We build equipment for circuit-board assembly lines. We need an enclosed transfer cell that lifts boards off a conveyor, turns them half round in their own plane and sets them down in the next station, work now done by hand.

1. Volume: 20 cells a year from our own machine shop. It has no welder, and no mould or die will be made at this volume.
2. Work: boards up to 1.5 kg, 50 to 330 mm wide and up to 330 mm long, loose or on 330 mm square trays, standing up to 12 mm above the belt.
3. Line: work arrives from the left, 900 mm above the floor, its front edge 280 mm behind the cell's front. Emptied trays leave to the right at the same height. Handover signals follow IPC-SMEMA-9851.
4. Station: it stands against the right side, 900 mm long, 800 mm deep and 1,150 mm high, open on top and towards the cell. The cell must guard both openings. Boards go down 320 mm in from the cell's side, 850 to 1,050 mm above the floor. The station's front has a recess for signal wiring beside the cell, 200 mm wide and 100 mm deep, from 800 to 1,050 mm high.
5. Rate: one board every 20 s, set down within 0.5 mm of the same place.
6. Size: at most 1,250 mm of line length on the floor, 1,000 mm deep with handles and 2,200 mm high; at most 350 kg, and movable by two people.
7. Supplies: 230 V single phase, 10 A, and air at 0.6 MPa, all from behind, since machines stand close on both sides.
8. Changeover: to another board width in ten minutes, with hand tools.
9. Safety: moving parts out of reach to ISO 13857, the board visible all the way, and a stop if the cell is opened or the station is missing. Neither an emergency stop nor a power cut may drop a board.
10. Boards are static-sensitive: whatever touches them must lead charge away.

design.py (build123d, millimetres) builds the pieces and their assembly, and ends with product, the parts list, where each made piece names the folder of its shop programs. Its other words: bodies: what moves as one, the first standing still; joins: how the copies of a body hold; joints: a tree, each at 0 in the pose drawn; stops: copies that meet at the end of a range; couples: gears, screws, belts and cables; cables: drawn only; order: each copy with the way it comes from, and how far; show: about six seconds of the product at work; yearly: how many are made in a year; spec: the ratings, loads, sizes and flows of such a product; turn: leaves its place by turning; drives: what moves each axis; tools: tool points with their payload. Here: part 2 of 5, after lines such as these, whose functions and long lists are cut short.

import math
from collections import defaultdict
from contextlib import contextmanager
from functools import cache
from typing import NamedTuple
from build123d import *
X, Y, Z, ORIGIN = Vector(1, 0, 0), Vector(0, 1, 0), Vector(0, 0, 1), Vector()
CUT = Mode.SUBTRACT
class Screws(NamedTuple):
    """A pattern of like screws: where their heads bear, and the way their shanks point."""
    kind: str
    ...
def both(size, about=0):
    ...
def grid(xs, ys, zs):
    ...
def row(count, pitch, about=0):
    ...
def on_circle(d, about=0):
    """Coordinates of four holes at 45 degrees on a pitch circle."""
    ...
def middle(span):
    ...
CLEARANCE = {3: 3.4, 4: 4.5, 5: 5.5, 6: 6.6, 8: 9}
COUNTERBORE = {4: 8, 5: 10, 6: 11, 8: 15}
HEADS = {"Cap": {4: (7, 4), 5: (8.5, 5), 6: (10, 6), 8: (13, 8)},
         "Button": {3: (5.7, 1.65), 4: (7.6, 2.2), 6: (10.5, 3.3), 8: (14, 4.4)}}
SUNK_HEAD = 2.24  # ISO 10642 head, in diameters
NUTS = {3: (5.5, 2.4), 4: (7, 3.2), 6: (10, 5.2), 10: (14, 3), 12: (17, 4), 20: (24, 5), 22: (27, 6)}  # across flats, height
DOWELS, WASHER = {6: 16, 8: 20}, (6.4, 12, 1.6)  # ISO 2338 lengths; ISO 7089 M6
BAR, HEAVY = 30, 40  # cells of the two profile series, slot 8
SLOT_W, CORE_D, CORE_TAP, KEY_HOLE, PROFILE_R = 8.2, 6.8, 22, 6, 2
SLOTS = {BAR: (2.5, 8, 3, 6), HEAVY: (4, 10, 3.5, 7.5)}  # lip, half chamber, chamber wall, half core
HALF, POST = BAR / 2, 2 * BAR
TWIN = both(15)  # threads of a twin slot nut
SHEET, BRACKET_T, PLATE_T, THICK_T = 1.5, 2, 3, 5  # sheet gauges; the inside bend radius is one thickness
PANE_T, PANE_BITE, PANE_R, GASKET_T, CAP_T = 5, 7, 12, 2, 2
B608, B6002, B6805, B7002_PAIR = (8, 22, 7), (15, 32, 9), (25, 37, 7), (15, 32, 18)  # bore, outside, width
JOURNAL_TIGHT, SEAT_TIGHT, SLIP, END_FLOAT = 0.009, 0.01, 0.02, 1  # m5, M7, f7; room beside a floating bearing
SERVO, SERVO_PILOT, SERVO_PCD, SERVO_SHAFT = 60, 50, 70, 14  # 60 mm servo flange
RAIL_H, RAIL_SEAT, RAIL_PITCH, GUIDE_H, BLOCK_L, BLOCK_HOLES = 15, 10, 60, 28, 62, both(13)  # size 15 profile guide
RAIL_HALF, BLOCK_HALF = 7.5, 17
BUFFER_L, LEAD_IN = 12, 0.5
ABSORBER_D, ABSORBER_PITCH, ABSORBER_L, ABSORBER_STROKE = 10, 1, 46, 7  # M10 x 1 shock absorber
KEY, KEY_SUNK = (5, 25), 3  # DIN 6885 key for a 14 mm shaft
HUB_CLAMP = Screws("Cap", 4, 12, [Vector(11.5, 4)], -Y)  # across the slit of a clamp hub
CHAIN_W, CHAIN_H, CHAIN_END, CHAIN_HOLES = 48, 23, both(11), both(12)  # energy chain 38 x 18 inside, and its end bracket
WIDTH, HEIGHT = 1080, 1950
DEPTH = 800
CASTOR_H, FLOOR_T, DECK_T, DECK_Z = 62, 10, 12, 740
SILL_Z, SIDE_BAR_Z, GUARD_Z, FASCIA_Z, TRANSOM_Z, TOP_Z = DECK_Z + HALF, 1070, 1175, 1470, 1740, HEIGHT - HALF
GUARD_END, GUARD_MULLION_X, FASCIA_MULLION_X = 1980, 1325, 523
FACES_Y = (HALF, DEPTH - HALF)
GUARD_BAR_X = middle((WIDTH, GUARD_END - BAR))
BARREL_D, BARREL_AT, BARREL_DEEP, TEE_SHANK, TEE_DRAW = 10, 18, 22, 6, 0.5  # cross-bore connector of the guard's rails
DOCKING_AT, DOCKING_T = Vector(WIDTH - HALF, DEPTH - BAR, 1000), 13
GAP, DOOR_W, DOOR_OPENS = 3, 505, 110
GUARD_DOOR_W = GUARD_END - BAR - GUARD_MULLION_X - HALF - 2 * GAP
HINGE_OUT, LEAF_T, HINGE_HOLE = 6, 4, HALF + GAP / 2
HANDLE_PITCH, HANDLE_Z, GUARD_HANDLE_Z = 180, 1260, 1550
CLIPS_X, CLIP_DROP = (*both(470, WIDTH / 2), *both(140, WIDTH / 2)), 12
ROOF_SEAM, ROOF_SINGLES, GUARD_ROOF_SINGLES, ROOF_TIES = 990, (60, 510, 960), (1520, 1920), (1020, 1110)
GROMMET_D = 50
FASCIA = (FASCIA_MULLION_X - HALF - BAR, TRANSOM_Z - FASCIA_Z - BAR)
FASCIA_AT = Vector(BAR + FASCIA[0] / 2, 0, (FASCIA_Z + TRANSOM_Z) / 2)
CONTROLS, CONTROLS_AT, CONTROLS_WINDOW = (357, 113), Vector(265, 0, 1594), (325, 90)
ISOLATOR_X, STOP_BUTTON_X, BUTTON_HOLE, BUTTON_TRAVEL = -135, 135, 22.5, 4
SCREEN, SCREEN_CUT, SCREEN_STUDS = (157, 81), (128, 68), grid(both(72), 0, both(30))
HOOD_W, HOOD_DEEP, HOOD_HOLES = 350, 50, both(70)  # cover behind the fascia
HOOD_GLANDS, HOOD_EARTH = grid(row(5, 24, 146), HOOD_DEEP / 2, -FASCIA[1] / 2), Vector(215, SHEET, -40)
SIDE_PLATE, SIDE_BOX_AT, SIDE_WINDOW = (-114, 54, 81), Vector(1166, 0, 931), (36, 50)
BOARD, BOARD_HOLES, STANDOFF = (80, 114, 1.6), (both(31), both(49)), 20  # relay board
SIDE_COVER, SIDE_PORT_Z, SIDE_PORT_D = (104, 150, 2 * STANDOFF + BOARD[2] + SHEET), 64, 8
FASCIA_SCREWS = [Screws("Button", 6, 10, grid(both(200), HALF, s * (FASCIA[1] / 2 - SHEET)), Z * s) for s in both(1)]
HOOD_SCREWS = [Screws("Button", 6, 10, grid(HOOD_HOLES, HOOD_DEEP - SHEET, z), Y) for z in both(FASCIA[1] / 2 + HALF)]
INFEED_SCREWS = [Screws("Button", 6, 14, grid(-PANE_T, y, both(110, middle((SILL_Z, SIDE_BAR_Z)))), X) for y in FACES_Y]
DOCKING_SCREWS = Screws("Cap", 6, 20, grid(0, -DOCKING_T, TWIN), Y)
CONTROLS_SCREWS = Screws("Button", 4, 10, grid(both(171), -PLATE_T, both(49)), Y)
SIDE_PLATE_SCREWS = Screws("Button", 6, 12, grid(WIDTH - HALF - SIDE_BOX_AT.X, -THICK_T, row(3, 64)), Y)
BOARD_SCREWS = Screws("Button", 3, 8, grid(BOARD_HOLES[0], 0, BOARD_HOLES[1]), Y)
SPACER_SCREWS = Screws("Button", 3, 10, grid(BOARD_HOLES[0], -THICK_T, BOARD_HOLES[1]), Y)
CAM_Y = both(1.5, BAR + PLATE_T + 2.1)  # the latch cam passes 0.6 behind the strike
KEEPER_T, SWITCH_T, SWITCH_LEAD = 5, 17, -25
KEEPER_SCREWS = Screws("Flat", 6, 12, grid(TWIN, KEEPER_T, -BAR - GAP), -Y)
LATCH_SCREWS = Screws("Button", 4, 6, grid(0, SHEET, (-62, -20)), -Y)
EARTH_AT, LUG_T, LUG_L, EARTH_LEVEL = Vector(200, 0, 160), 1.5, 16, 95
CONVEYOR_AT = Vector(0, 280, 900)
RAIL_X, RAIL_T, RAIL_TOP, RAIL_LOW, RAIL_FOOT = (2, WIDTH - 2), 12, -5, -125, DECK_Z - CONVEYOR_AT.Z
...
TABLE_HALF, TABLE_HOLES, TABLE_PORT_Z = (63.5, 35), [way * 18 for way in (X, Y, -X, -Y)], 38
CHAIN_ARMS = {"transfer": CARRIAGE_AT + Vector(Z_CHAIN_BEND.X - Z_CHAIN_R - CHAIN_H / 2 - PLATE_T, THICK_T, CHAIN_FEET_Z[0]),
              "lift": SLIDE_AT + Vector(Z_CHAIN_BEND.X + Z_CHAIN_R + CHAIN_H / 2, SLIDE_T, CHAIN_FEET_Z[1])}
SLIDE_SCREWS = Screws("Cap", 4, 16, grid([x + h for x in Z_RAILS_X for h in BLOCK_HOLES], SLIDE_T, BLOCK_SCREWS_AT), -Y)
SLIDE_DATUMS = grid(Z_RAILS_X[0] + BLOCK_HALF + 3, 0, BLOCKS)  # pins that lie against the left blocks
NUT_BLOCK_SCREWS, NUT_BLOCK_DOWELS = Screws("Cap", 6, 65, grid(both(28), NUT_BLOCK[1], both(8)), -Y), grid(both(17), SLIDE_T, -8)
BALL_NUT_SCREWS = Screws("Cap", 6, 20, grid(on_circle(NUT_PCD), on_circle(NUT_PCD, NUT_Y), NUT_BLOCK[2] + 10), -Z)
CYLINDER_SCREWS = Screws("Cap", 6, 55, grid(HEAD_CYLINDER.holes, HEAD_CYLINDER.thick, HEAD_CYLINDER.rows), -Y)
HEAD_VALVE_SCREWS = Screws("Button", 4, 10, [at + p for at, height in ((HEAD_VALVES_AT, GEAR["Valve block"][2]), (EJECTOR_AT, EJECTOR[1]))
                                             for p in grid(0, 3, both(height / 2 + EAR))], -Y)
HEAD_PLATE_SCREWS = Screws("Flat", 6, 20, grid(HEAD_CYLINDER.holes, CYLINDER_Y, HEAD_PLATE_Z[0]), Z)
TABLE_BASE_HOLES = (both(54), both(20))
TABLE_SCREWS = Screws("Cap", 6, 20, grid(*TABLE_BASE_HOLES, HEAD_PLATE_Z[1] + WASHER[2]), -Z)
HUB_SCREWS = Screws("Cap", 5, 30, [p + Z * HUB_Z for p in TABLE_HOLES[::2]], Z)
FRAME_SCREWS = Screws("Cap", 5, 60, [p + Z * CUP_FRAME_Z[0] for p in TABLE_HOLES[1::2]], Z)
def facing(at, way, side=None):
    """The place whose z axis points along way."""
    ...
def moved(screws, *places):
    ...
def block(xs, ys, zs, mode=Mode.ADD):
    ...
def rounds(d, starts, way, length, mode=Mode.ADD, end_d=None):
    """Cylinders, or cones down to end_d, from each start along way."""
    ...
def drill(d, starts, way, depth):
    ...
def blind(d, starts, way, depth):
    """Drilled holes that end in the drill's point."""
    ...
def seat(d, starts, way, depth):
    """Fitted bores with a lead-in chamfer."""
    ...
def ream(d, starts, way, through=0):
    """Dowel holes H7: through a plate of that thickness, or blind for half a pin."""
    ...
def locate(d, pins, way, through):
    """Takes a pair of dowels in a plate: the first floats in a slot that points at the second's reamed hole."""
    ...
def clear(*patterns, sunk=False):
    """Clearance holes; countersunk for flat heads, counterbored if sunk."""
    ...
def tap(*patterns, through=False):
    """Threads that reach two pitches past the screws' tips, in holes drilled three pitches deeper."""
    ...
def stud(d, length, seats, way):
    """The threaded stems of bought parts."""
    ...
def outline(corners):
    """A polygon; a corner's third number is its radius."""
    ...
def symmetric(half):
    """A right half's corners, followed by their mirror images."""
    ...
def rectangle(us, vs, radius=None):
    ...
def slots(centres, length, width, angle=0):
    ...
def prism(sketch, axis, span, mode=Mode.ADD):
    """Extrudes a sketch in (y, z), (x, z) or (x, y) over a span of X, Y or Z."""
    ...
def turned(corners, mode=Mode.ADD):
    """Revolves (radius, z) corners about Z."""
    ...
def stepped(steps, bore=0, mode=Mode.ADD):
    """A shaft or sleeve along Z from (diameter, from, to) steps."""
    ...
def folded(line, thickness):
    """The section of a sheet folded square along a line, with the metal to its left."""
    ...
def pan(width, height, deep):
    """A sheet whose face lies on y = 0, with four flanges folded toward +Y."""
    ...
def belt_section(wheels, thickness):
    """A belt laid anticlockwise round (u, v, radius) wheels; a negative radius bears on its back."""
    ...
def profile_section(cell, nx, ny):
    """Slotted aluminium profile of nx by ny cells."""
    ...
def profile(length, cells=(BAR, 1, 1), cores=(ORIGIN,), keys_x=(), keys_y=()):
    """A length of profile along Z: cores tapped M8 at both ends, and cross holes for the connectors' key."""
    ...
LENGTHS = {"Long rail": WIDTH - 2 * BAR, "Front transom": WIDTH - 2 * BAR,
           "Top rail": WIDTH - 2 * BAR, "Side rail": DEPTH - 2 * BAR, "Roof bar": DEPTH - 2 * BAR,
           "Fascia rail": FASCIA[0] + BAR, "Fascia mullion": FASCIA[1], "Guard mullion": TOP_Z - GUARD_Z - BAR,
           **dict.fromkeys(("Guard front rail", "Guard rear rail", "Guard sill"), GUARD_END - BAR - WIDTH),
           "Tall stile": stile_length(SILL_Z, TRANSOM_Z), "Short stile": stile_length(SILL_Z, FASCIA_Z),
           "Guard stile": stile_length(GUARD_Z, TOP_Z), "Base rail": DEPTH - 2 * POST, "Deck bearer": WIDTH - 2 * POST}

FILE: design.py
OPENINGS = {"Tall door": (DOOR_W - 2 * BAR, LENGTHS["Tall stile"]), "Short door": (DOOR_W - 2 * BAR, LENGTHS["Short stile"]),
            "Guard door": (GUARD_DOOR_W - 2 * BAR, LENGTHS["Guard stile"]), "Rear transom": (WIDTH - 2 * BAR, TOP_Z - TRANSOM_Z - BAR),
            "Upper side": (DEPTH - 2 * BAR, TOP_Z - SIDE_BAR_Z - BAR),
            "Guard front": (GUARD_MULLION_X - HALF - WIDTH, LENGTHS["Guard mullion"]),
            "Guard rear": (LENGTHS["Guard rear rail"], LENGTHS["Guard mullion"]), "Guard end": (DEPTH - 2 * BAR, LENGTHS["Guard mullion"])}
OPENINGS["Front transom"] = OPENINGS["Rear transom"]


def make_long_rail():
    return profile(LENGTHS["Long rail"])


def make_top_rail():
    return profile(LENGTHS["Top rail"], keys_x=grid(0, 0, both(HALF, WIDTH / 2 - BAR)))


def make_side_rail():
    return profile(LENGTHS["Side rail"])


def make_roof_bar():
    return profile(LENGTHS["Roof bar"], (BAR, 2, 1), grid(both(HALF), 0, 0))


def make_fascia_rail():
    with BuildPart() as part:
        add(profile(LENGTHS["Fascia rail"], cores=(), keys_y=grid(0, 0, FASCIA_MULLION_X - BAR)))
        drill(8, ORIGIN, Z, CORE_TAP)
    return part.part


def make_front_transom():
    return profile(LENGTHS["Front transom"], keys_y=grid(0, 0, FASCIA_MULLION_X - BAR))


def make_fascia_mullion():
    return profile(LENGTHS["Fascia mullion"])


def guard_rail(inward, mullion=False, roof_bar=False):
    """Its near end is cross-bored from the inner side for the connector's barrel; its far end is tapped."""
    length = LENGTHS["Guard sill"]
    with BuildPart() as part:
        add(profile(length, cores=(), keys_x=[Z * (GUARD_BAR_X - WIDTH)] * roof_bar, keys_y=[Z * (GUARD_MULLION_X - WIDTH)] * mullion))
        drill(8, Z * length, -Z, CORE_TAP)
        drill(BARREL_D, Z * BARREL_AT + inward * HALF, -inward, BARREL_DEEP)
    return part.part


def make_guard_front_rail():
    return guard_rail(X, mullion=True, roof_bar=True)


def make_guard_rear_rail():
    return guard_rail(-X, roof_bar=True)


def make_guard_sill():
    return guard_rail(X, mullion=True)


def make_guard_mullion():
    return profile(LENGTHS["Guard mullion"])


def door_rail(width):
    return profile(width - 2 * CAP_T, cores=(), keys_y=grid(0, 0, (HALF - CAP_T, width - HALF - CAP_T)))


def make_door_rail():
    return door_rail(DOOR_W)


def make_guard_door_rail():
    return door_rail(GUARD_DOOR_W)


def make_tall_stile():
    return profile(LENGTHS["Tall stile"])


def make_short_stile():
    return profile(LENGTHS["Short stile"])


def make_guard_stile():
    return profile(LENGTHS["Guard stile"])


def pane(opening, cut_out=None):
    """A pane that reaches into the slots round its opening and lies on their outer lips."""
    with BuildPart() as part:
        with BuildSketch(Plane.XY.offset(SLOT_W / 2)):
            RectangleRounded(*(size + 2 * PANE_BITE for size in OPENINGS[opening]), PANE_R)
            if cut_out:
                add(cut_out, mode=CUT)
        extrude(amount=-PANE_T)
    return part.part


def make_gasket(opening):
    """Glazing strip: it cushions the pane's edge and wedges it against the slots' outer lips."""
    width, height = OPENINGS[opening]
    reach, edge = 2 * (PANE_BITE + GASKET_T), 2 * PANE_BITE
    with BuildPart() as part:
        with BuildSketch():
            RectangleRounded(width + reach, height + reach, PANE_R + GASKET_T)
            Rectangle(width, height, mode=CUT)
            if opening == "Front transom":
                add(rectangle(both(width), (height / 2 - CLIP_DROP, height)), mode=CUT)
        extrude(amount=SLOT_W / 2, both=True)
        with BuildSketch(Plane.XY.offset(SLOT_W / 2)):
            RectangleRounded(width + edge, height + edge, PANE_R)
        extrude(amount=0.4 - PANE_T, mode=CUT)
    return part.part


def make_tall_door_pane():
    return pane("Tall door")


def make_short_door_pane():
    return pane("Short door")


def make_guard_door_pane():
    return pane("Guard door")


def make_front_transom_pane():
    width, height = OPENINGS["Front transom"]
    return pane("Front transom", rectangle(both(width), (height / 2 - CLIP_DROP, height)))


def make_rear_transom_pane():
    return pane("Rear transom")


def make_upper_side_pane():
    return pane("Upper side")


def make_lower_side_pane():
    """It lies outside the frame and closes the infeed but for a slot."""
    ys, zs = ([at + v for v in span] for at, span in zip((CONVEYOR_AT.Y, CONVEYOR_AT.Z), INFEED_SLOT))
    with BuildPart() as part:
        prism(rectangle((PROFILE_R, DEPTH - PROFILE_R), (SILL_Z - 10, SIDE_BAR_Z + 10), PANE_R), X, (-PANE_T, 0))
        prism(rectangle(ys, zs, 6), X, (-PANE_T, 0), CUT)
        drill(8.5, [p for screws in INFEED_SCREWS for p in screws.seats], X, PANE_T)  # wide, for the pane to grow with heat
    return part.part


def make_guard_front_pane():
    return pane("Guard front")


def make_guard_rear_pane():
    return pane("Guard rear")


def make_guard_end_pane():
    return pane("Guard end")


def roof_screws(xs, ys=FACES_Y):
    return Screws("Button", 6, 10, grid(xs, ys, SHEET), -Z)


def make_roof():
    with BuildPart() as part:
        prism(rectangle((0, ROOF_SEAM - 1), (0, DEPTH), PROFILE_R), Z, (0, SHEET))
        clear(roof_screws(ROOF_SINGLES))
    return part.part


def make_guard_roof():
    """It laps onto the chamber and ties the guard's top rails back to it."""
    with BuildPart() as part:
        prism(rectangle((0, GUARD_END - ROOF_SEAM), (0, DEPTH), PROFILE_R), Z, (0, SHEET))
        clear(moved(roof_screws([*GUARD_ROOF_SINGLES, *(x + t for x in ROOF_TIES for t in TWIN)]), Pos(-ROOF_SEAM, 0, 0)))
    return part.part


def make_fascia():
    offset = CONTROLS_AT - FASCIA_AT
    with BuildPart() as part:
        pan(FASCIA[0] - 1, FASCIA[1], BAR - 2)
        prism(rectangle(both(CONTROLS_WINDOW[0] / 2, offset.X), both(CONTROLS_WINDOW[1] / 2, offset.Z), 3), Y, (0, SHEET), CUT)
        clear(*FASCIA_SCREWS, moved(CONTROLS_SCREWS, Pos(offset)))
    return part.part


def make_control_plate():
    with BuildPart() as part:
        prism(rectangle(both(CONTROLS[0] / 2), both(CONTROLS[1] / 2), 4), Y, (-PLATE_T, 0))
        prism(rectangle(both(SCREEN_CUT[0] / 2), both(SCREEN_CUT[1] / 2), 1), Y, (-PLATE_T, 0), CUT)
        drill(BUTTON_HOLE, grid((ISOLATOR_X, STOP_BUTTON_X), 0, 0), -Y, PLATE_T)  # 22 mm devices, IEC 60947-5-1
        drill(CLEARANCE[4], SCREEN_STUDS, -Y, PLATE_T)
        clear(CONTROLS_SCREWS)
    return part.part


def make_fascia_cover():
    """With the fascia it makes a closed box round the mains isolator."""
    wall, rim = FASCIA[1] / 2, FASCIA[1] / 2 + BAR - 2
    root = HOOD_DEEP - 3 * SHEET
    with BuildPart() as part:
        pan(FASCIA[0] - 1, FASCIA[1], HOOD_DEEP)
        block(both(HOOD_W / 2 + 2), (root, HOOD_DEEP), both(rim), CUT)  # bend reliefs
        for side in both(1):
            prism(folded([(HOOD_DEEP - SHEET, side * rim), (HOOD_DEEP - SHEET, side * wall), (root, side * wall)][::side], SHEET), X, both(HOOD_W / 2))
        drill(SENSOR_HOLE, HOOD_GLANDS, Z, SHEET)
        drill(CLEARANCE[4], HOOD_EARTH, -Y, SHEET)
        clear(*HOOD_SCREWS)
    return part.part


def make_side_plate():
    left, right, half = SIDE_PLATE
    with BuildPart() as part:
        prism(outline([(left, -half, 2), (right, -half, 14), (right, half, 4), (left, half, 2)]), Y, (-THICK_T, 0))
        prism(rectangle(both(SIDE_WINDOW[0] / 2), both(SIDE_WINDOW[1] / 2, -8), 2), Y, (-THICK_T, 0), CUT)
        clear(SIDE_PLATE_SCREWS, SPACER_SCREWS)
    return part.part


def make_side_cover():
    with BuildPart() as part:
        pan(SIDE_COVER[0], SIDE_COVER[1], SIDE_COVER[2] - 0.5)
        clear(BOARD_SCREWS)
        drill(SIDE_PORT_D, grid(0, 0, both(SIDE_PORT_Z)), Y, SHEET)  # cable ways
    return part.part


# ================================================================ conveyor
def sensor_screws(length):
    return Screws("Button", 6, length, grid(TWIN, BRACKET_T, 0), -Y)


def roller_seats(inward):
    """What both rails share: the end rollers' threads and the idlers' slots."""
    tap(stud(6, RAIL_T, END_ROLLERS, -inward), through=True)
    prism(slots([(p.X, p.Z) for p in IDLERS], IDLER_TRAVEL + CLEARANCE[6], CLEARANCE[6]), Y, both(RAIL_T), CUT)


def width_seats(y, way):
    """Seats for the width screws' bearings and the guide rods."""
    seat(B608[1] - SEAT_TIGHT, grid(WIDTH_SCREWS_X, y, WIDTH_Z), way, B608[2])
    drill(B608[1] - 4, grid(WIDTH_SCREWS_X, y, WIDTH_Z), way, RAIL_T)
    seat(ROD_D, grid(RODS_X, y, WIDTH_Z), way, ROD_SEAT)


def make_fixed_rail():
    left, right = RAIL_X
    with BuildPart() as part:
        prism(outline([(left, RAIL_TOP), (left, RAIL_LOW), (left + BAR, RAIL_LOW, 7), (left + BAR, RAIL_FOOT), (right - BAR, RAIL_FOOT),
                       (right - BAR, RAIL_LOW, 7), (right, RAIL_LOW), (right, RAIL_TOP)]), Y, (-RAIL_T, 0))
        roller_seats(Y)
        seat(GEAR_PILOT, SHAFT_AT, -Y, RAIL_T)
        width_seats(0, -Y)
        drill(RAIL_PORT_D, RAIL_PORT, -Y, RAIL_T)
        clear(ROD_SCREWS[0])
        tap(GEAR_MOTOR_SCREWS, BED_SCREWS, *(moved(STOP_SCREWS, place) for place in STOP_PLACES.values()), through=True)
        tap(moved(sensor_screws(12), *TRAY_BRACKETS), RING_SCREWS, through=True)
        tap(GUIDE_SCREWS, RAIL_FOOT_SCREWS)
        ream(6, RAIL_DOWELS, Z)
    return part.part


def make_moving_rail():
    with BuildPart() as part:
        prism(rectangle(RAIL_X, (RAIL_LOW, RAIL_TOP)), Y, (0, RAIL_T))
        roller_seats(-Y)
        seat(B6805[1] - SEAT_TIGHT, SHAFT_AT, Y, B6805[2])
        drill(B6805[1] - 4, SHAFT_AT, Y, RAIL_T)
        seat(BUSHING_D, grid(RODS_X, 0, WIDTH_Z), Y, RAIL_T)
        drill(LEAD_NUT_D + 0.5, grid(WIDTH_SCREWS_X, 0, WIDTH_Z), Y, RAIL_T)
        tap(FLANGE_SCREWS, moved(BED_SCREWS, OPPOSITE), through=True)
        tap(moved(GUIDE_SCREWS, OPPOSITE))
    return part.part


def make_conveyor_back():
    """Two lugs are screwed to the deck from above. The square shaft's bearing slides in a through bore: for a belt change,
    the shaft is drawn out rearward."""
    (left, right), (long, high) = BACK_X, BACK_LUG
    lug = RAIL_FOOT + high
    with BuildPart() as part:
        prism(outline([(left, RAIL_FOOT), (right, RAIL_FOOT), (right, lug), (right - long, lug, 7), (right - long, BACK_TOP, 10),
                       (left + long, BACK_TOP, 10), (left + long, lug, 7), (left, lug)]), Y, (0, RAIL_T))
        width_seats(0, Y)
        seat(B608[1], SHAFT_AT, Y, RAIL_T)
        prism(slots([(LINK_IDLER.X, LINK_IDLER.Z)], LINK_IDLER_TRAVEL + CLEARANCE[6], CLEARANCE[6], 90), Y, (0, RAIL_T), CUT)
        clear(*(moved(s, Pos(0, -BACK_Y, 0)) for s in (ROD_SCREWS[1], BACK_FOOT_SCREWS)))
    return part.part


def make_guide_cap():
    """Both ends taper at 15 degrees to lead the work in."""
    (left, right), (long, wide) = RAIL_X, GUIDE_LEAD
    with BuildPart() as part:
        prism(outline([(left, -RAIL_T), (right, -RAIL_T), (right, -wide), (right - long, 0), (left + long, 0), (left, -wide)]), Z, (RAIL_TOP, GUIDE_TOP))
        drill(CLEARANCE[5], GUIDE_SCREWS.seats, -Z, GUIDE_SCREWS.length)  # wide, for the strip to grow with heat
    return part.part


def make_belt_bed():
    with BuildPart() as part:
        prism(rectangle((0, EDGE_BELT_Y[1]), BED_Z), X, both(BED_L / 2, WIDTH / 2))
        drill(CLEARANCE[5], BED_SCREWS.seats, -Y, BED_SCREWS.length)  # wide, for the strip to grow with heat
    return part.part


def make_belt_pulley():
    """The front one rides on the shaft alone. The rear one slides along the shaft, with its sleeve bonded into a 6805 bearing."""
    with BuildPart() as part:
        stepped(PULLEY_STEPS)
        ends = part.edges().filter_by(GeomType.CIRCLE).sort_by(Axis.Z)
        chamfer([ends[0], ends[-1]], LEAD_IN)
        prism(rectangle(both(SQUARE_BORE / 2), both(SQUARE_BORE / 2)), Z, (PULLEY_STEPS[0][1], PULLEY_STEPS[-1][2]), CUT)
        drill(5, Z * PULLEY_SET, X, PULLEY_R)
    return part.part


def make_square_shaft():
    """Bored for the gear motor's shaft; its journal runs in a 608 bearing."""
    with BuildPart() as part:
        prism(rectangle(both(SQUARE / 2), both(SQUARE / 2)), Z, (SHAFT_START, BACK_Y - 1))
        stepped([(12, BACK_Y - 1, BACK_Y), (B608[0] + JOURNAL_TIGHT, BACK_Y, BACK_Y + B608[2])])
        chamfer(part.edges().sort_by(Axis.Z)[-1], LEAD_IN)
        drill(SHAFT_BORE[0], Z * SHAFT_START, Z, SHAFT_BORE[1])
        blind(SHAFT_BORE[0] - 0.2, [Z * SHAFT_START], Z, SHAFT_BORE[1] + 1)
        drill(CLEARANCE[5], Z * PULLEY_SET, X, SQUARE)
    return part.part


def make_entry_finger():
    """It reaches over the fixed rail and drops in front of the next tray."""
    heel, nose, drop = -11, (41, 62), -37
    with BuildPart() as part:
        prism(outline([(heel, 0), (nose[0], 0, 9), (nose[0], drop, 2), (nose[1], drop, 2), (nose[1], FINGER_T, 8), (heel, FINGER_T)]), X, both(FINGER_W / 2))
        clear(FINGER_SCREWS)
    return part.part


def make_station_finger():
    """It rises between the belts and halts the tray under the head."""
    post, height = STATION_POST, 48
    with BuildPart() as part:
        prism(outline(symmetric([(FINGER_W / 2, 0), (FINGER_W / 2, FINGER_T), (post, FINGER_T, 2.8), (post, height, 2)])), Y, (-4.5, 7.5))
        clear(FINGER_SCREWS)
    return part.part


def make_sensor_bracket():
    with BuildPart() as part:
        top = SENSOR_REACH + BRACKET_T
        prism(folded([(SENSOR_OUT + 12, top), (0, top), (0, -10)], BRACKET_T), X, both(SENSOR_BRACKET_W / 2))
        prism(slots([(0, SENSOR_OUT)], 2 * SENSOR_SHIFT + SENSOR_HOLE + 3, SENSOR_HOLE), Z, (SENSOR_REACH, top), CUT)  # sets the switching point
        clear(sensor_screws(10))
    return part.part


# ================================================================ columns and beam
def make_main_column():
    length = BEAM_Z[0] - COLUMN_FOOT
    with BuildPart() as part:
        add(profile(length, (HEAVY, 4, 2), MAIN_CORES))
        ream(8, DOWEL_CORES, Z)
        ream(8, [c + Z * length for c in DOWEL_CORES], -Z)
    return part.part


def make_side_column():
    return profile(BEAM_Z[0] - COLUMN_FOOT, (HEAVY, 2, 2), SIDE_CORES)


def make_brace():
    """Mitred 45 degrees at both ends."""
    with BuildPart() as part:
        prism(profile_section(HEAVY, 2, 2), Z, (-POST, BRACE_L + POST))
        split(bisect_by=Plane(ORIGIN, z_dir=X + Z), keep=Keep.TOP)
        split(bisect_by=Plane(Z * BRACE_L, z_dir=X - Z), keep=Keep.TOP)
    return part.part


def make_beam_profile():
    length = TRACK_X[1] - TRACK_X[0]
    with BuildPart() as part:
        add(profile(length, (HEAVY, 1, 3), ()))
        for z in X_RAILS_Z:
            block((RAIL_BED - HEAVY / 2, HEAVY / 2), (z - RAIL_HALF, z - RAIL_HALF + BED_W), (0, length), CUT)
    return part.part


def make_brace_plate():
    arm = [(p.X, p.Z, 4) for p in (on_brace(90, t) - BRACE_FOOT for t in (HEAVY, -HEAVY))]
    half = HEAVY * math.sqrt(2)
    with BuildPart() as part:
        prism(outline([(-HEAVY, -half, 4), (0, -half), *arm, (0, half, 4), (-HEAVY, half, 4)]), Y, (-BEAM_T, THICK_T - BEAM_T))
        clear(*(moved(s, Pos(-BRACE_FOOT)) for s in (BRACE_LOW_SCREWS, BRACE_COLUMN_SCREWS)))
    return part.part


def make_beam_plate():
    root, toe, heel = on_brace(BRACE_L - HEAVY, -HEAVY), on_brace(BRACE_L - 90, -HEAVY), on_brace(BRACE_L - 90, HEAVY)
    lug = [(root.X, root.Z, 7), (toe.X, toe.Z, 4), (heel.X, heel.Z, 4)]  # behind the brace
    with BuildPart() as part:
        prism(outline([(BEAM_X[0], BEAM_Z[0]), *lug, (BEAM_X[1], BEAM_Z[0]), (BEAM_X[1], BEAM_Z[1], 3), (BEAM_X[0], BEAM_Z[1], 3)]), Y, (-BEAM_T, 0))
        clear(SHELF_SCREWS, moved(RIB_SCREWS[0], *RIB_PLACES), sunk=True)
        clear(TRACK_SCREWS, BRACE_TOP_SCREWS, moved(CHEEK_SCREWS, *CHEEK_PLACES))
        prism(slots([(s.X, s.Z) for s in IDLER_BLOCK_SCREWS.seats], 15, CLEARANCE[6]), Y, (-BEAM_T, 0), CUT)  # belt tension
        tap(moved(TROUGH_BRACKET_SCREWS, *(Pos(x, 0, 0) for x in TROUGH_BRACKETS_X)), through=True)
        drill(10, Vector(TRANSFER_SENSORS_X[-1], 0, -1.5 * HEAVY - SENSOR_OUT), -Y, BEAM_T)  # limit switch lead
    return part.part


def column_top(span):
    with BuildPart() as part:
        prism(rectangle(span, SHELF_Y), Z, (BEAM_Z[0], SHELF_TOP))
        clear(COLUMN_TOP_SCREWS, moved(RIB_SCREWS[1], *RIB_PLACES), sunk=True)
        tap(SHELF_SCREWS)
        locate(8, COLUMN_DOWELS[1], Z, BEAM_T)
    return part.part


def make_shelf():
    return column_top(SHELF_X)


def make_column_cap():
    return column_top(COLUMN_CAP_X)


def make_rib():
    with BuildPart() as part:
        prism(outline([(0, 0), (0, RIB_H), (-RIB_TOE[0], RIB_H, 4), (-RIB_DEEP, RIB_TOE[1], 10), (-RIB_DEEP, 0)]), X, both(BEAM_T / 2))
        drill(RIB_PORT_D, RIB_PORT - X * BEAM_T, X, 2 * BEAM_T)
        tap(*RIB_SCREWS)
    return part.part


def make_nut_strip():
    """A flat bar in the beam's slot that takes all screws of one rail."""
    with BuildPart() as part:
        prism(rectangle((-5, 0), both(7.5)), X, both(X_RAIL_L / 2))
        tap(stud(4, 5, grid(X_RAIL_HOLES, 0, 0), -Y), through=True)
    return part.part


def make_drive_cheek():
    with BuildPart() as part:
        prism(rectangle(CHEEK_X, (0, CHEEK_H)), Z, both(CHEEK_T / 2))
        tap(CHEEK_SCREWS, DRIVE_PLATE_SCREWS)
    return part.part


def make_drive_plate():
    """The gearbox is sunk into it; two ears carry the shock absorbers."""
    left, right, half, (root, tip) = CHEEK_X[0] - 3, CHEEK_X[1], HEAVY + CHEEK_T / 2, ABSORBER_EAR
    upper = [(right, tip, 2), (root, tip, 2), (root, half, 7), (left, half, 2)]
    with BuildPart() as part:
        prism(outline(upper + [(x, -z, r) for x, z, r in upper[::-1]]), Y, (CHEEK_H, CHEEK_H + DRIVE_PLATE_T))
        drill(SERVO + 1, Y * GEARBOX_Y, Y, DRIVE_PLATE_T)
        seat(GEARBOX_PILOT, Y * GEARBOX_Y, -Y, GEARBOX_Y - CHEEK_H)
        drill(ABSORBER_D, grid(root, ABSORBER_Y, ABSORBERS_Z), X, right - root)
        clear(GEARBOX_SCREWS, moved(DRIVE_PLATE_SCREWS, *CHEEK_PLACES))
    return part.part


def make_idler_block():
    half, height, wide, gap = IDLER_BLOCK
    here = Pos(-IDLER_X, 0, 0)
    with BuildPart() as part:
        prism(outline([(0, -wide), (height, -wide), (height, -gap), (IDLER_SEAT, -gap, 9), (IDLER_SEAT, gap, 9),
                       (height, gap), (height, wide), (0, wide)]), X, both(half))
        tap(moved(IDLER_BLOCK_SCREWS, here), moved(IDLER_SCREW, here))
        drill(ABSORBER_D, grid(-half, ABSORBER_Y, ABSORBERS_Z), X, 2 * half)
        drill(JACK_SCREWS.d, grid(-half, HEAVY / 2, X_RAILS_Z), X, 2 * half)
    return part.part


def make_nip_guard():
    """It fills the gap between the belt's runs, so that no finger is drawn into a pulley."""
    with BuildPart() as part:
        block(*NIP_GUARD)
        clear(NIP_SCREW)
    return part.part


def make_cable_trough():
    (front, back), (low, high) = TROUGH_Y, TROUGH_Z
    with BuildPart() as part:
        prism(folded([(front, high), (front, low), (back, low), (back, high)], SHEET), X, TROUGH_X)
        clear(moved(ANCHOR_SCREWS, Pos(ANCHOR_AT)), moved(TROUGH_SCREWS, *(Pos(x, 0, 0) for x in TROUGH_BRACKETS_X)))
    return part.part


def make_trough_bracket():
    front = -BEAM_T - BRACKET_T
    with BuildPart() as part:
        prism(folded([(HEAVY, TROUGH_Z[0]), (front, TROUGH_Z[0]), (front, 25)], BRACKET_T), X, both(TROUGH_BRACKET_W / 2))
        clear(TROUGH_BRACKET_SCREWS, TROUGH_SCREWS)
    return part.part

# ================================================================ carriage and lift
def make_carriage_plate():
    with BuildPart() as part:
        prism(outline(symmetric([(CARRIAGE_TAPER[0], FOOT_BLOCK_Z[0]), (CARRIAGE_HALF, CARRIAGE_TAPER[1]), (CARRIAGE_HALF, BEAM_Z[1], 3),
                                 (LIFT_HALF, BEAM_Z[1], 7), (LIFT_HALF, HEAD_BLOCK_Z[1])])), Y, (-CARRIAGE_T, 0))
        clear(CARRIAGE_SCREWS, JAW_SCREWS, *END_BLOCK_SCREWS, sunk=True)
        tap(Z_RAIL_SCREWS)
        tap(BOX_BRACKET_SCREWS, through=True)
        ream(6, RAIL_DATUMS, -Y, CARRIAGE_T)
        for pins in END_BLOCK_DOWELS:
            locate(6, pins, -Y, CARRIAGE_T)
    return part.part


def make_belt_jaw():
    """The belt's teeth lie in its grooves; the clamp seats on the land beside them and squeezes the belt's back."""
    wide, deep = JAW_GROOVE
    with BuildPart() as part:
        prism(rectangle(both(JAW_HALF), JAW_Y), Z, (JAW_LOW, JAW_TOP))
        block(both(JAW_HALF), (JAW_Y[0], JAW_BED), (BELT_R, JAW_TOP), CUT)
        prism(slots([(x, JAW_Y[0]) for x in JAW_GROOVES], 2 * BELT_W + wide, wide, 90), Z, (BELT_R - deep, JAW_TOP), CUT)
        tap(JAW_SCREWS, BELT_CLAMP_SCREWS)
    return part.part


def make_belt_clamp():
    with BuildPart() as part:
        prism(rectangle(both(JAW_HALF), (JAW_Y[0], JAW_Y[1] - 0.5), 2), Z, (JAW_TOP, JAW_TOP + JAW_PLATE_T))
        clear(BELT_CLAMP_SCREWS)
    return part.part


def make_foot_block():
    low, high = FOOT_BLOCK_Z
    with BuildPart() as part:
        prism(rectangle(both(LIFT_HALF), (0, END_BLOCK_Y), 3), Z, FOOT_BLOCK_Z)
        ream(6, END_BLOCK_DOWELS[0], Y)
        seat(B6002[1], Vector(0, SCREW_Y, high), -Z, B6002[2] + END_FLOAT)  # H7: the outer ring floats
        drill(B6002[1] - 4, Vector(0, SCREW_Y, high), -Z, high - low)
        tap(END_BLOCK_SCREWS[0], LIFT_COVER_SCREWS[0], stud(4, 6, grid(0, GUIDE_H + SLIDE_T / 2, high), -Z))
    return part.part


def make_thrust_block():
    low, high = HEAD_BLOCK_Z
    with BuildPart() as part:
        prism(rectangle(both(LIFT_HALF), (0, END_BLOCK_Y), 3), Z, HEAD_BLOCK_Z)
        ream(6, END_BLOCK_DOWELS[1], Y)
        seat(STAND_PILOT[0], STAND_AT, -Z, -THRUST_RECESS)
        seat(B7002_PAIR[1], STAND_AT + Z * THRUST_RECESS, -Z, THRUST_RECESS - THRUST_TOP + B7002_PAIR[2])
        drill(B7002_PAIR[1] - 4, STAND_AT, -Z, high - low)
        tap(END_BLOCK_SCREWS[1], LIFT_COVER_SCREWS[1], *(moved(s, Pos(STAND_AT)) for s in (STAND_SCREWS, RETAINER_SCREWS)),
            stud(4, 6, grid(0, GUIDE_H + SLIDE_T / 2, low), Z))
    return part.part


def make_bearing_retainer():
    """Its spigot clamps the thrust bearings' outer rings."""
    with BuildPart() as part:
        stepped([(RETAINER_NOSE, THRUST_TOP, RETAINER[1]), RETAINER], RETAINER_BORE)
        clear(RETAINER_SCREWS)
    return part.part


def make_motor_stand():
    """Its pilot centres it on the thrust bearings, and its bore centres the 60 mm servo flange."""
    shoulder, (pilot, deep) = STAND_H - STAND_SPIGOT[1], STAND_PILOT
    with BuildPart() as part:
        stepped([(pilot - SLIP, -deep, 0), (2 * LIFT_HALF, 0, shoulder), (STAND_SPIGOT[0], shoulder, STAND_H)])
        ends = part.edges().filter_by(GeomType.CIRCLE).sort_by(Axis.Z)
        chamfer([ends[0], ends[-1]], LEAD_IN)
        seat(SERVO_PILOT, Z * STAND_H, -Z, STAND_H + deep)
        clear(STAND_SCREWS)
        drill(COUNTERBORE[STAND_SCREWS.d], STAND_SCREWS.seats, Z, STAND_H)
        tap(moved(SERVO_SCREWS, LIFT_MOTOR_PLACE), *MOTOR_HOOD_SCREWS)
        drill(STAND_PORT_D, STAND_PORT, Y, 2 * LIFT_HALF)  # for the key to the coupling's upper clamp
    return part.part


def make_motor_hood():
    low = STAND_H - STAND_SPIGOT[1]
    top, wall, clip = low + MOTOR_HOOD_H, MOTOR_HOOD_WALL, Vector(0, MOTOR_PLUG_AT.Y, MOTOR_PLUG_AT.Z)
    with BuildPart() as part:
        turned([(LIFT_HALF, low), (LIFT_HALF, top, 5), (0, top), (0, top - wall), (LIFT_HALF - wall, top - wall, 2), (LIFT_HALF - wall, low)])
        prism(rectangle((26, 42), both(12), 4), Z, (top - 2 * wall, top), CUT)  # cable way
        prism(slots([(x, low + MOTOR_HOOD_H / 2) for x in row(5, 11)], 90, 5, 90), Y, (0, LIFT_HALF + 1), CUT)  # vents
        clear(*MOTOR_HOOD_SCREWS)
        block(both(8), (clip.Y, 1 - LIFT_HALF), both(3, clip.Z))  # clip for the motor's plug
        rounds(MOTOR_PLUG[0] + 4, clip - X * 8, X, 16)
        drill(MOTOR_PLUG[0], clip - X * 8, X, 16)
        block(both(8), (clip.Y - MOTOR_PLUG[0], clip.Y - 3.3), both(MOTOR_PLUG[0], clip.Z), CUT)
    return part.part


def make_lift_cover():
    side, back = LIFT_HALF + 0.5, END_BLOCK_Y
    with BuildPart() as part:
        prism(folded([(-side, 1), (-side, back), (side, back), (side, GUIDE_H + SLIDE_T + 3)], SHEET), Z, (FOOT_BLOCK_Z[0], HEAD_BLOCK_Z[1] - 1))
        drill(SENSOR_HOLE, grid(0, back, LIFT_SENSORS_Z), Y, SHEET)
        clear(*LIFT_COVER_SCREWS)
    return part.part


def make_box_bracket():
    left, right, low, arm = BOX_TAB
    with BuildPart() as part:
        prism(outline([(left, low, 2), (right, low, 2), (right, TROUGH_Z[1], 2), (BOX_X[1], TROUGH_Z[1], 3), (BOX_X[1], BOX_Z[1], 3),
                       (BOX_X[0], BOX_Z[1], 3), (BOX_X[0], arm, 3), (left, arm, 3)]), Y, (0, THICK_T))
        drill(26, BOX_PORT, Y, THICK_T)
        clear(BOX_BRACKET_SCREWS, BOX_SCREWS, moved(CHAIN_FOOT_SCREWS, facing(CHAIN_ARMS["transfer"] - CARRIAGE_AT, X, Y)))
    return part.part


def chain_seat(body):
    """Where a bracket carries its end of the lift's chain."""
    return Vector(CARRIAGE_AT.Y + Z_CHAIN_BEND.Y - CHAIN_ARMS[body].Y, CHAIN_ARM[1])


def make_chain_bracket():
    (reach, rise), (foot, half) = CHAIN_ARM, CHAIN_FOOT
    lower = [(0, -half), (20, -half), (120, rise - half), (reach, rise - half, 3)]
    with BuildPart() as part:
        prism(folded([(0, foot), (0, 0), (reach, 0)], PLATE_T), Y, (-half, rise + half))
        prism(outline(lower + [(x, y + 2 * half, *r) for x, y, *r in lower[::-1]]), Z, (0, foot), Mode.INTERSECT)
        drill(CLEARANCE[4], [chain_seat(body) + X * h for body in CHAIN_ARMS for h in CHAIN_HOLES], Z, PLATE_T)
        clear(CHAIN_FOOT_SCREWS)
    return part.part


def make_lift_slide():
    with BuildPart() as part:
        prism(outline(SLIDE_OUTLINE), Y, (0, SLIDE_T))
        clear(SLIDE_SCREWS)
        tap(NUT_BLOCK_SCREWS, HEAD_VALVE_SCREWS, moved(CYLINDER_SCREWS, CYLINDER_PLACE),
            moved(CHAIN_FOOT_SCREWS, facing(CHAIN_ARMS["lift"] - SLIDE_AT, X, Y)), through=True)
        ream(6, [p + Y * SLIDE_T for p in SLIDE_DATUMS], -Y, SLIDE_T)
        locate(6, NUT_BLOCK_DOWELS, -Y, SLIDE_T)
    return part.part


def make_nut_block():
    half, back, high = NUT_BLOCK
    with BuildPart() as part:
        prism(rectangle(both(half), (SLIDE_T, back), 1), Z, both(high))
        seat(NUT_D, Vector(0, NUT_Y, high), -Z, 2 * high)
        clear(NUT_BLOCK_SCREWS)
        tap(BALL_NUT_SCREWS)
        ream(6, NUT_BLOCK_DOWELS, Y)
    return part.part


# ================================================================ head
def make_head_plate():
    """The rotary actuator is clamped in its slots, over the middle of work of any width."""
    xs, (front, rear) = TABLE_BASE_HOLES
    with BuildPart() as part:
        prism(rectangle(both(TABLE_HALF[0]), (front - HEAD_SHIFT - 12, rear + 12), 6), Z, HEAD_PLATE_Z)
        prism(slots([(x, -HEAD_SHIFT / 2) for x in xs], HEAD_SHIFT + rear - front + TABLE_SCREWS.d, CLEARANCE[6], 90), Z, HEAD_PLATE_Z, CUT)
        clear(HEAD_PLATE_SCREWS)
    return part.part


def make_vacuum_hub():
    """One M5 port on top feeds four round the rim, each on a flat for its fitting's gasket."""
    with BuildPart() as part:
        with BuildSketch(Plane.XY.offset(HUB_Z)):
            RegularPolygon(HUB_D / 2, 8, major_radius=False, rotation=22.5)
        extrude(amount=HUB_H)
        clear(HUB_SCREWS, FRAME_SCREWS)
        blind(4.2, [Z * HUB_TOP], -Z, HUB_TOP - PORT_Z + 4)
        drill(5, Z * HUB_TOP, -Z, 7)
        for way in PORTS:
            drill(4.2, Z * PORT_Z, way, HUB_D)
            drill(5, Z * PORT_Z + way * (HUB_D / 2 - 7), way, HUB_D)
    return part.part


def make_frame_post():
    """It sets the frame off the hub, so that the stems can close in under the hub."""
    long, wide, high = FRAME_POST
    with BuildPart() as part:
        block(both(long / 2), both(wide / 2), (0, high))
        drill(CLEARANCE[5], TABLE_HOLES[::2], Z, high)
    return part.part


def make_cup_frame():
    """Four slotted arms, so that the cups can be set to suit the board."""
    long, wide = ARM_SLOT
    root, way = ARMS[0]
    inner, outer = (root + way * (long + ARM_W / 2) + Z.cross(way) * side for side in both(ARM_W / 2))
    fork, waist = inner.X - inner.Y * way.X / way.Y, outer.Y - outer.X * way.Y / way.X
    half = [(outer.X, -outer.Y, 8), (inner.X, -inner.Y, 8), (fork, 0, 10), (inner.X, inner.Y, 8), (outer.X, outer.Y, 8), (0, waist, 50)]
    with BuildPart() as part:
        with BuildSketch(Plane.XY.offset(CUP_FRAME_Z[0])):
            add(outline(half + [(-x, -y, r) for x, y, r in half]))
            with Locations(*(facing(root + way * (long / 2), Z, way) for root, way in ARMS)):
                SlotCenterToCenter(long, wide, mode=CUT)
        extrude(amount=CUP_FRAME_Z[1] - CUP_FRAME_Z[0])
        clear(FRAME_SCREWS)
    return part.part


# ================================================================ bought: fasteners and fittings
def hexagon(flats, span, mode=Mode.ADD):
    radius = flats / math.sqrt(3)
    prism(outline([(radius * math.cos(k * math.pi / 3), radius * math.sin(k * math.pi / 3)) for k in range(6)]), Z, span, mode)


def make_screw(kind, d, length):
    r, lead = d / 2, min(0.12 * d, 0.6)
    if kind == "Cap":
        across, top = HEADS[kind][d]
        head = [(r, 0), (across / 2, 0), (across / 2, 0.9 * top), (across / 2 - 0.1 * top, top)]
    elif kind == "Button":
        across, top = HEADS[kind][d]
        head = [(r, 0), (across / 2, 0), (0.46 * across, 0.4 * top), (0.24 * across, top)]
    else:
        head, top = [(r, -(SUNK_HEAD - 1) * r), (SUNK_HEAD * r, 0)] if kind == "Flat" else [(r, 0)], 0
    with BuildPart() as part:
        turned([(0, -length), (r - lead, -length), (r, lead - length), *head, (0, top)])
        hexagon({"Cap": 0.78, "Set": 0.5}.get(kind, 0.63) * d, (top - (0.55 if kind == "Cap" else 0.36) * d, top), CUT)
    return part.part


def make_nut(d, size=None):
    flats, height = size or NUTS[d]
    with BuildPart() as part:
        hexagon(flats, (0, height))
        drill(d, ORIGIN, Z, height)
    return part.part


def make_slot_nut(threads=(0,)):
    """Its shoulders bear under the slot's lips, on z = 0."""
    with BuildPart() as part:
        prism(outline(symmetric([(5, -5), (7.5, -2.5), (7.5, 0), (3.9, 0), (3.9, 2)])), X, both(threads[-1] + 8))
        drill(6, grid(threads, 0, 2), -Z, 7)
    return part.part


def make_spacer(male=False):
    with BuildPart() as part:
        hexagon(5.5, (0, STANDOFF))
        drill(3, Z * STANDOFF, -Z, 10 if male else STANDOFF)
        if male:
            rounds(3, ORIGIN, -Z, 6)
    return part.part


def sleeve(steps, bore=0):
    with BuildPart() as part:
        stepped(steps, bore)
    return part.part


def make_ring(bearing, outer):
    bore, outside, width = bearing
    race = bore + 0.32 * (outside - bore)
    return sleeve([(outside, 0, width)], race + 0.6) if outer else sleeve([(race, 0, width)], bore)


def make_dowel(d):
    r, lead, length = d / 2, d / 10, DOWELS[d]
    with BuildPart() as part:
        turned([(0, 0), (r - lead, 0), (r, lead), (r, length - lead), (r - lead, length), (0, length)])
    return part.part


def make_washer():
    return sleeve([(WASHER[1], 0, WASHER[2])], WASHER[0])


def make_end_cap():
    with BuildPart() as part:
        prism(rectangle(both(HALF), both(HALF), PROFILE_R), Z, (0, CAP_T))
        rounds(CORE_D, ORIGIN, -Z, 8)
        with PolarLocations(CORE_D / 2, 4):
            Box(0.3, 0.6, 8, align=(Align.CENTER, Align.CENTER, Align.MAX))  # crush ribs
    return part.part


def make_pane_clip():
    lip = SLOTS[BAR][0]
    with BuildPart() as part:
        prism(outline(symmetric([(9, -24), (9, 0), (4, 0), (4, lip), (7, lip), (7, 2 * lip)])), X, both(11))
        block(both(11), (-SLOT_W / 2, PANE_T - SLOT_W / 2), (-24, -CLIP_DROP), CUT)
    return part.part


def make_hinge_leaf(on_door):
    """Die-cast hinge; a lug on the door's knuckle meets the post when the door is wide open."""
    side, pin = 1 if on_door else -1, Y * -HINGE_OUT
    with BuildPart() as part:
        prism(rectangle((side * 1.5, side * 30), both(28), 3), Y, (-LEAF_T, 0))
        drill(CLEARANCE[6], grid(side * HINGE_HOLE, 0, TWIN), -Y, LEAF_T)
        if on_door:
            drill(10.6, [pin - Z * 28, pin + Z * 9.9], Z, 18.1)
            prism(Pos(pin) * Rot(0, 0, DOOR_OPENS) * outline([(0, -4), (0, 4), (-7, HINGE_OUT), (-11, HINGE_OUT), (-11, 3)]), Z, both(9))
            rounds(10, pin - Z * 9.9, Z, 19.8)
            drill(5.06, pin - Z * 10, Z, 20)
        else:
            block((-13, 0), (-LEAF_T, 0), both(10), CUT)
            rounds(10, [pin - Z * 28, pin + Z * 10], Z, 18)
            rounds(5, pin - Z * 10, Z, 20)
    return part.part


def make_handle_post():
    with BuildPart() as part:
        prism(outline([(0, -16), (0, 16), (-42, 16, 8), (-42, -20), (-20, -20)]), X, both(15))
        block(both(12), (-39, -25), (-20, -10), CUT)
        drill(CLEARANCE[6], ORIGIN, -Y, 12)
        drill(COUNTERBORE[6], Y * -12, -Y, 30)
    return part.part


def make_handle_bar():
    with BuildPart() as part:
        prism(rectangle(both(12), (-39, -25), 5), Z, both(HANDLE_PITCH / 2 - 10))
    return part.part


def make_door_switch():
    with BuildPart() as part:
        prism(rectangle(both(25), (-44, 10), 3), Y, (0, SWITCH_T))
        block(both(25), (0, KEEPER_T), (-44, -HALF), CUT)
        drill(CLEARANCE[6], grid(TWIN, 0, 0), Y, SWITCH_T)
    return part.part


def make_door_keeper():
    """The switch's coded steel half, on the door."""
    with BuildPart() as part:
        prism(rectangle(both(25), both(10, -BAR - GAP), 3), Y, (0, KEEPER_T))
        clear(KEEPER_SCREWS)
    return part.part


def make_docking_switch():
    """It reads a coded tag on the neighbouring station's frame."""
    with BuildPart() as part:
        prism(rectangle(both(HALF - 1), both(30), 3), Y, (-DOCKING_T, 0))
        clear(DOCKING_SCREWS)
    return part.part


def make_latch_housing():
    with BuildPart() as part:
        prism(rectangle(both(10), (-73, 15), 3), Y, (-7, 0))
        rounds(14, ORIGIN, Y, CAM_Y[0] - 0.2)
        drill(10.06, Y * -7, Y, CAM_Y[0] + 7)
        drill(4, LATCH_SCREWS.seats, -Y, 7.5)
    return part.part


def make_latch_lever():
    with BuildPart() as part:
        prism(rectangle(both(7), (-48, 8), 4), Y, (-13, -7.1))
        rounds(10, Y * -8, Y, CAM_Y[0] + 8)
        block(both(3.4), CAM_Y, both(3.4))
        drill(4, Y * CAM_Y[1], -Y, 10)
    return part.part


def make_latch_cam():
    with BuildPart() as part:
        prism(rectangle((-8, 32), both(8), 4), Y, CAM_Y)
        block(both(3.4), CAM_Y, both(3.4), CUT)
    return part.part


CASTOR_AXLE = Vector(10, 0, 24)


def make_castor_fork():
    with BuildPart() as part:
        stepped([(54, 50, CASTOR_H), (10, CASTOR_H, CASTOR_H + 14)])
        cheek = outline([(-18, 51), (2, 16, 5), (19, 16, 5), (21, 51)])
        prism(cheek, Y, (12, 15))
        prism(cheek, Y, (-15, -12))
        rounds(8, CASTOR_AXLE - Y * 18, Y, 36)
    return part.part


def make_castor_wheel():
    with BuildPart() as part:
        turned([(4, -11.8), (CASTOR_AXLE.Z, -11.8, 4), (CASTOR_AXLE.Z, 11.8, 4), (4, 11.8)])
    return part.part


def make_levelling_foot():
    with BuildPart() as part:
        turned([(0, 0), (25, 0), (25, 6), (10, 16), (6, 16), (6, 100), (0, 100)])
    return part.part


def make_grommet():
    return sleeve([(GROMMET_D + 0.4, -DECK_T, 0), (GROMMET_D + 6, 0, 2)], GROMMET_D - 6)


def make_side_grommet():
    return sleeve([(SIDE_PORT_D + 3, -1.5, 0), (SIDE_PORT_D, 0, SHEET), (SIDE_PORT_D + 3, SHEET, SHEET + 1.5)], 4.5)


def make_earth_lug():
    with BuildPart() as part:
        prism(slots([(0, LUG_L / 2 - 4)], LUG_L, 8, 90), Y, (-LUG_T, 0))
        rounds(4.8, Vector(0, -2.5, LUG_L), -Z, 8)
        drill(4.3, ORIGIN, -Y, LUG_T)
    return part.part


def make_cable_clip():
    with BuildPart() as part:
        block(both(9), (-0.8, 0), both(9))
        block(both(4), (-6, 0), both(4))
        drill(3, Vector(0, -2.5, -9), Z, 18)
    return part.part


def make_tee_connector():
    """Its square neck can't turn in the slot; the screw's cone bears on the far flank of its notch and draws it into the rail."""
    lip, apex = SLOTS[BAR][0], BARREL_AT - TEE_DRAW
    with BuildPart() as part:
        prism(rectangle(both(7), both(7), 1), X, (-lip - 3.5, -lip))
        block((-lip, -0.8), both(4), both(4))
        rounds(TEE_SHANK, X * -lip, X, lip + BARREL_AT + 8)
        prism(outline([(apex, 1), (apex + 3, 4), (apex - 3, 4)]), Y, both(TEE_SHANK), CUT)
    return part.part


def make_connector_barrel():
    with BuildPart() as part:
        stepped([(BARREL_D - SLIP, -SLOTS[BAR][3], HALF)])
        drill(TEE_SHANK + 0.1, X * -BARREL_D, X, 2 * BARREL_D)
        drill(6, ORIGIN, Z, HALF)
    return part.part


def make_connector_screw():
    tip, top = 1 + TEE_DRAW, HALF - 1
    with BuildPart() as part:
        turned([(0, tip), (3, tip + 3), (3, top), (0, top)])
        hexagon(3, (top - 3, top), CUT)
    return part.part


def make_buffer():
    return sleeve([(4, -6, 0), (10, 0, BUFFER_L)])


def make_shock_absorber():
    nose = BUFFER_L - ABSORBER_STROKE
    return sleeve([(ABSORBER_D, nose - ABSORBER_L, nose), (4, nose, BUFFER_L)])


# ================================================================ bought: guides and drives
GUIDE_SECTION = [(0, RAIL_HALF), (8, RAIL_HALF), (9.5, 6), (11, RAIL_HALF), (RAIL_H, RAIL_HALF)]


def guide_section(play=0):
    half = [(y + play * (y == RAIL_H), z + play) for y, z in GUIDE_SECTION]
    return outline(half + [(y, -z) for y, z in half[::-1]])


def make_guide_rail(length, holes):
    with BuildPart() as part:
        prism(guide_section(), X, both(length / 2))
        drill(CLEARANCE[4], grid(holes, 0, 0), Y, RAIL_H)
        drill(7.5, grid(holes, RAIL_SEAT, 0), Y, RAIL_H)
    return part.part


def make_guide_block():
    with BuildPart() as part:
        block(both(20), (4.3, GUIDE_H), both(BLOCK_HALF))
        block(both(BLOCK_L / 2), (4.8, GUIDE_H - 1), both(16.5))
        prism(guide_section(0.02), X, both(BLOCK_L), CUT)
        drill(4, grid(BLOCK_HOLES, GUIDE_H, BLOCK_HOLES), -Y, 5)
    return part.part


def make_servo_case(length):
    with BuildPart() as part:
        prism(rectangle(both(SERVO / 2), both(SERVO / 2), 3), Z, (-8, 0))
        prism(outline(symmetric([(12, -30), (30, -12), (30, 12), (12, 30)])), Z, (-length, -8))
        block((28, 40), both(12), (8 - length, 30 - length))  # power and encoder sockets
        rounds(SERVO_PILOT, ORIGIN, Z, 3)
        stepped([(30.6, 29.9 - length, -9.9), (SERVO_SHAFT + 0.04, -9.9, 3)], mode=CUT)
        clear(SERVO_SCREWS)
    return part.part


def make_servo_rotor(length):
    return sleeve([(30, 30 - length, -10), (SERVO_SHAFT, -10, 30)])


def make_gearbox_case():
    with BuildPart() as part:
        stepped([(GEARBOX_PILOT, -3, 0), (SERVO - 1, 0, 60)])
        prism(rectangle(both(SERVO / 2), both(SERVO / 2), 3), Z, (60, GEARBOX_L))
        stepped([(17, -3, 5), (30, 5, GEARBOX_L - 3.5), (SERVO_PILOT, GEARBOX_L - 3.5, GEARBOX_L)], mode=CUT)
        drill(5, grid(GEARBOX_HOLES, GEARBOX_HOLES, 0), Z, 13)
        drill(5, grid(on_circle(SERVO_PCD), on_circle(SERVO_PCD), GEARBOX_L), -Z, 15)
    return part.part


def make_gearbox_output():
    with BuildPart() as part:
        stepped([(SERVO_SHAFT, -35, -3), (16.96, -3, 5.1), (29.96, 5.1, 45)])
        add(make_parallel_key(), mode=CUT)
    return part.part


def make_parallel_key():
    (wide, long), floor = KEY, KEY_SUNK - SERVO_SHAFT / 2
    with BuildPart() as part:
        prism(slots([(0, KEY_Z)], long, wide, 90), X, (floor - wide, floor))
    return part.part


def hub_clamp(span):
    return moved(HUB_CLAMP, Pos(Z * middle(span)))


def slit_hub(span, freed):
    """A clamp hub about Z: slit lengthwise on one side, and half cut free at the height freed."""
    screw = hub_clamp(span)
    block((0, 20), both(0.5), span, CUT)
    block((0, 20), both(20), both(0.5, freed), CUT)
    drill(COUNTERBORE[screw.d], screw.seats, Y, 20)
    drill(CLEARANCE[screw.d], screw.seats, -Y, screw.seats[0].Y)
    tap(screw, through=True)


def make_gearbox_input():
    with BuildPart() as part:
        stepped([(29.96, 45.1, GEARBOX_L - 4)])
        drill(SERVO_SHAFT, Z * GEARBOX_L, -Z, 31)
    return part.part


def toothed(width):
    """The flanged rim of a 5M pulley, about Z."""
    half = width / 2 + 0.5
    stepped([(36, -half - 1.5, -half), (2 * BELT_R, -half, half), (36, half, half + 1.5)])
    with PolarLocations(BELT_R - 0.5, BELT_TEETH):
        Box(3, 2.6, 2 * half, mode=CUT)


def make_transfer_pulley():
    with BuildPart() as part:
        toothed(BELT_W)
        stepped([(36, 10, PULLEY_HUB[1])])
        stepped([(SERVO_SHAFT, -10, PULLEY_HUB[1])], mode=CUT)
        block((KEY_SUNK - SERVO_SHAFT / 2 - KEY[0] - 0.3, 0), both(KEY[0] / 2), (-10, PULLEY_HUB[1]), CUT)
        slit_hub(PULLEY_HUB, PULLEY_HUB[0] - 0.5)
    return part.part


def make_transfer_idler():
    with BuildPart() as part:
        toothed(BELT_W)
        drill(14.04, Z * -10, Z, 20)
    return part.part


def make_idler_sleeve():
    return sleeve([(17, -IDLER_SLEEVE / 2, -10.3), (14, -10.3, 10.3), (17, 10.3, IDLER_SLEEVE / 2)], 8.05)


def toothed_belt(wheels, width):
    with BuildPart() as part:
        prism(belt_section([(p.X, p.Z, r) for p, r in wheels], BELT_T), Y, both(width / 2))  # teeth left off
    return part.part


def make_transfer_belt():
    return toothed_belt([(ORIGIN, BELT_R), (X * IDLER_X, BELT_R)], BELT_W)


def make_link_belt():
    right, left = grid(WIDTH_SCREWS_X, 0, WIDTH_Z)
    return toothed_belt([(left, BELT_R), (right, BELT_R), (LINK_IDLER, -ROLLER_R)], LINK_BELT_W)
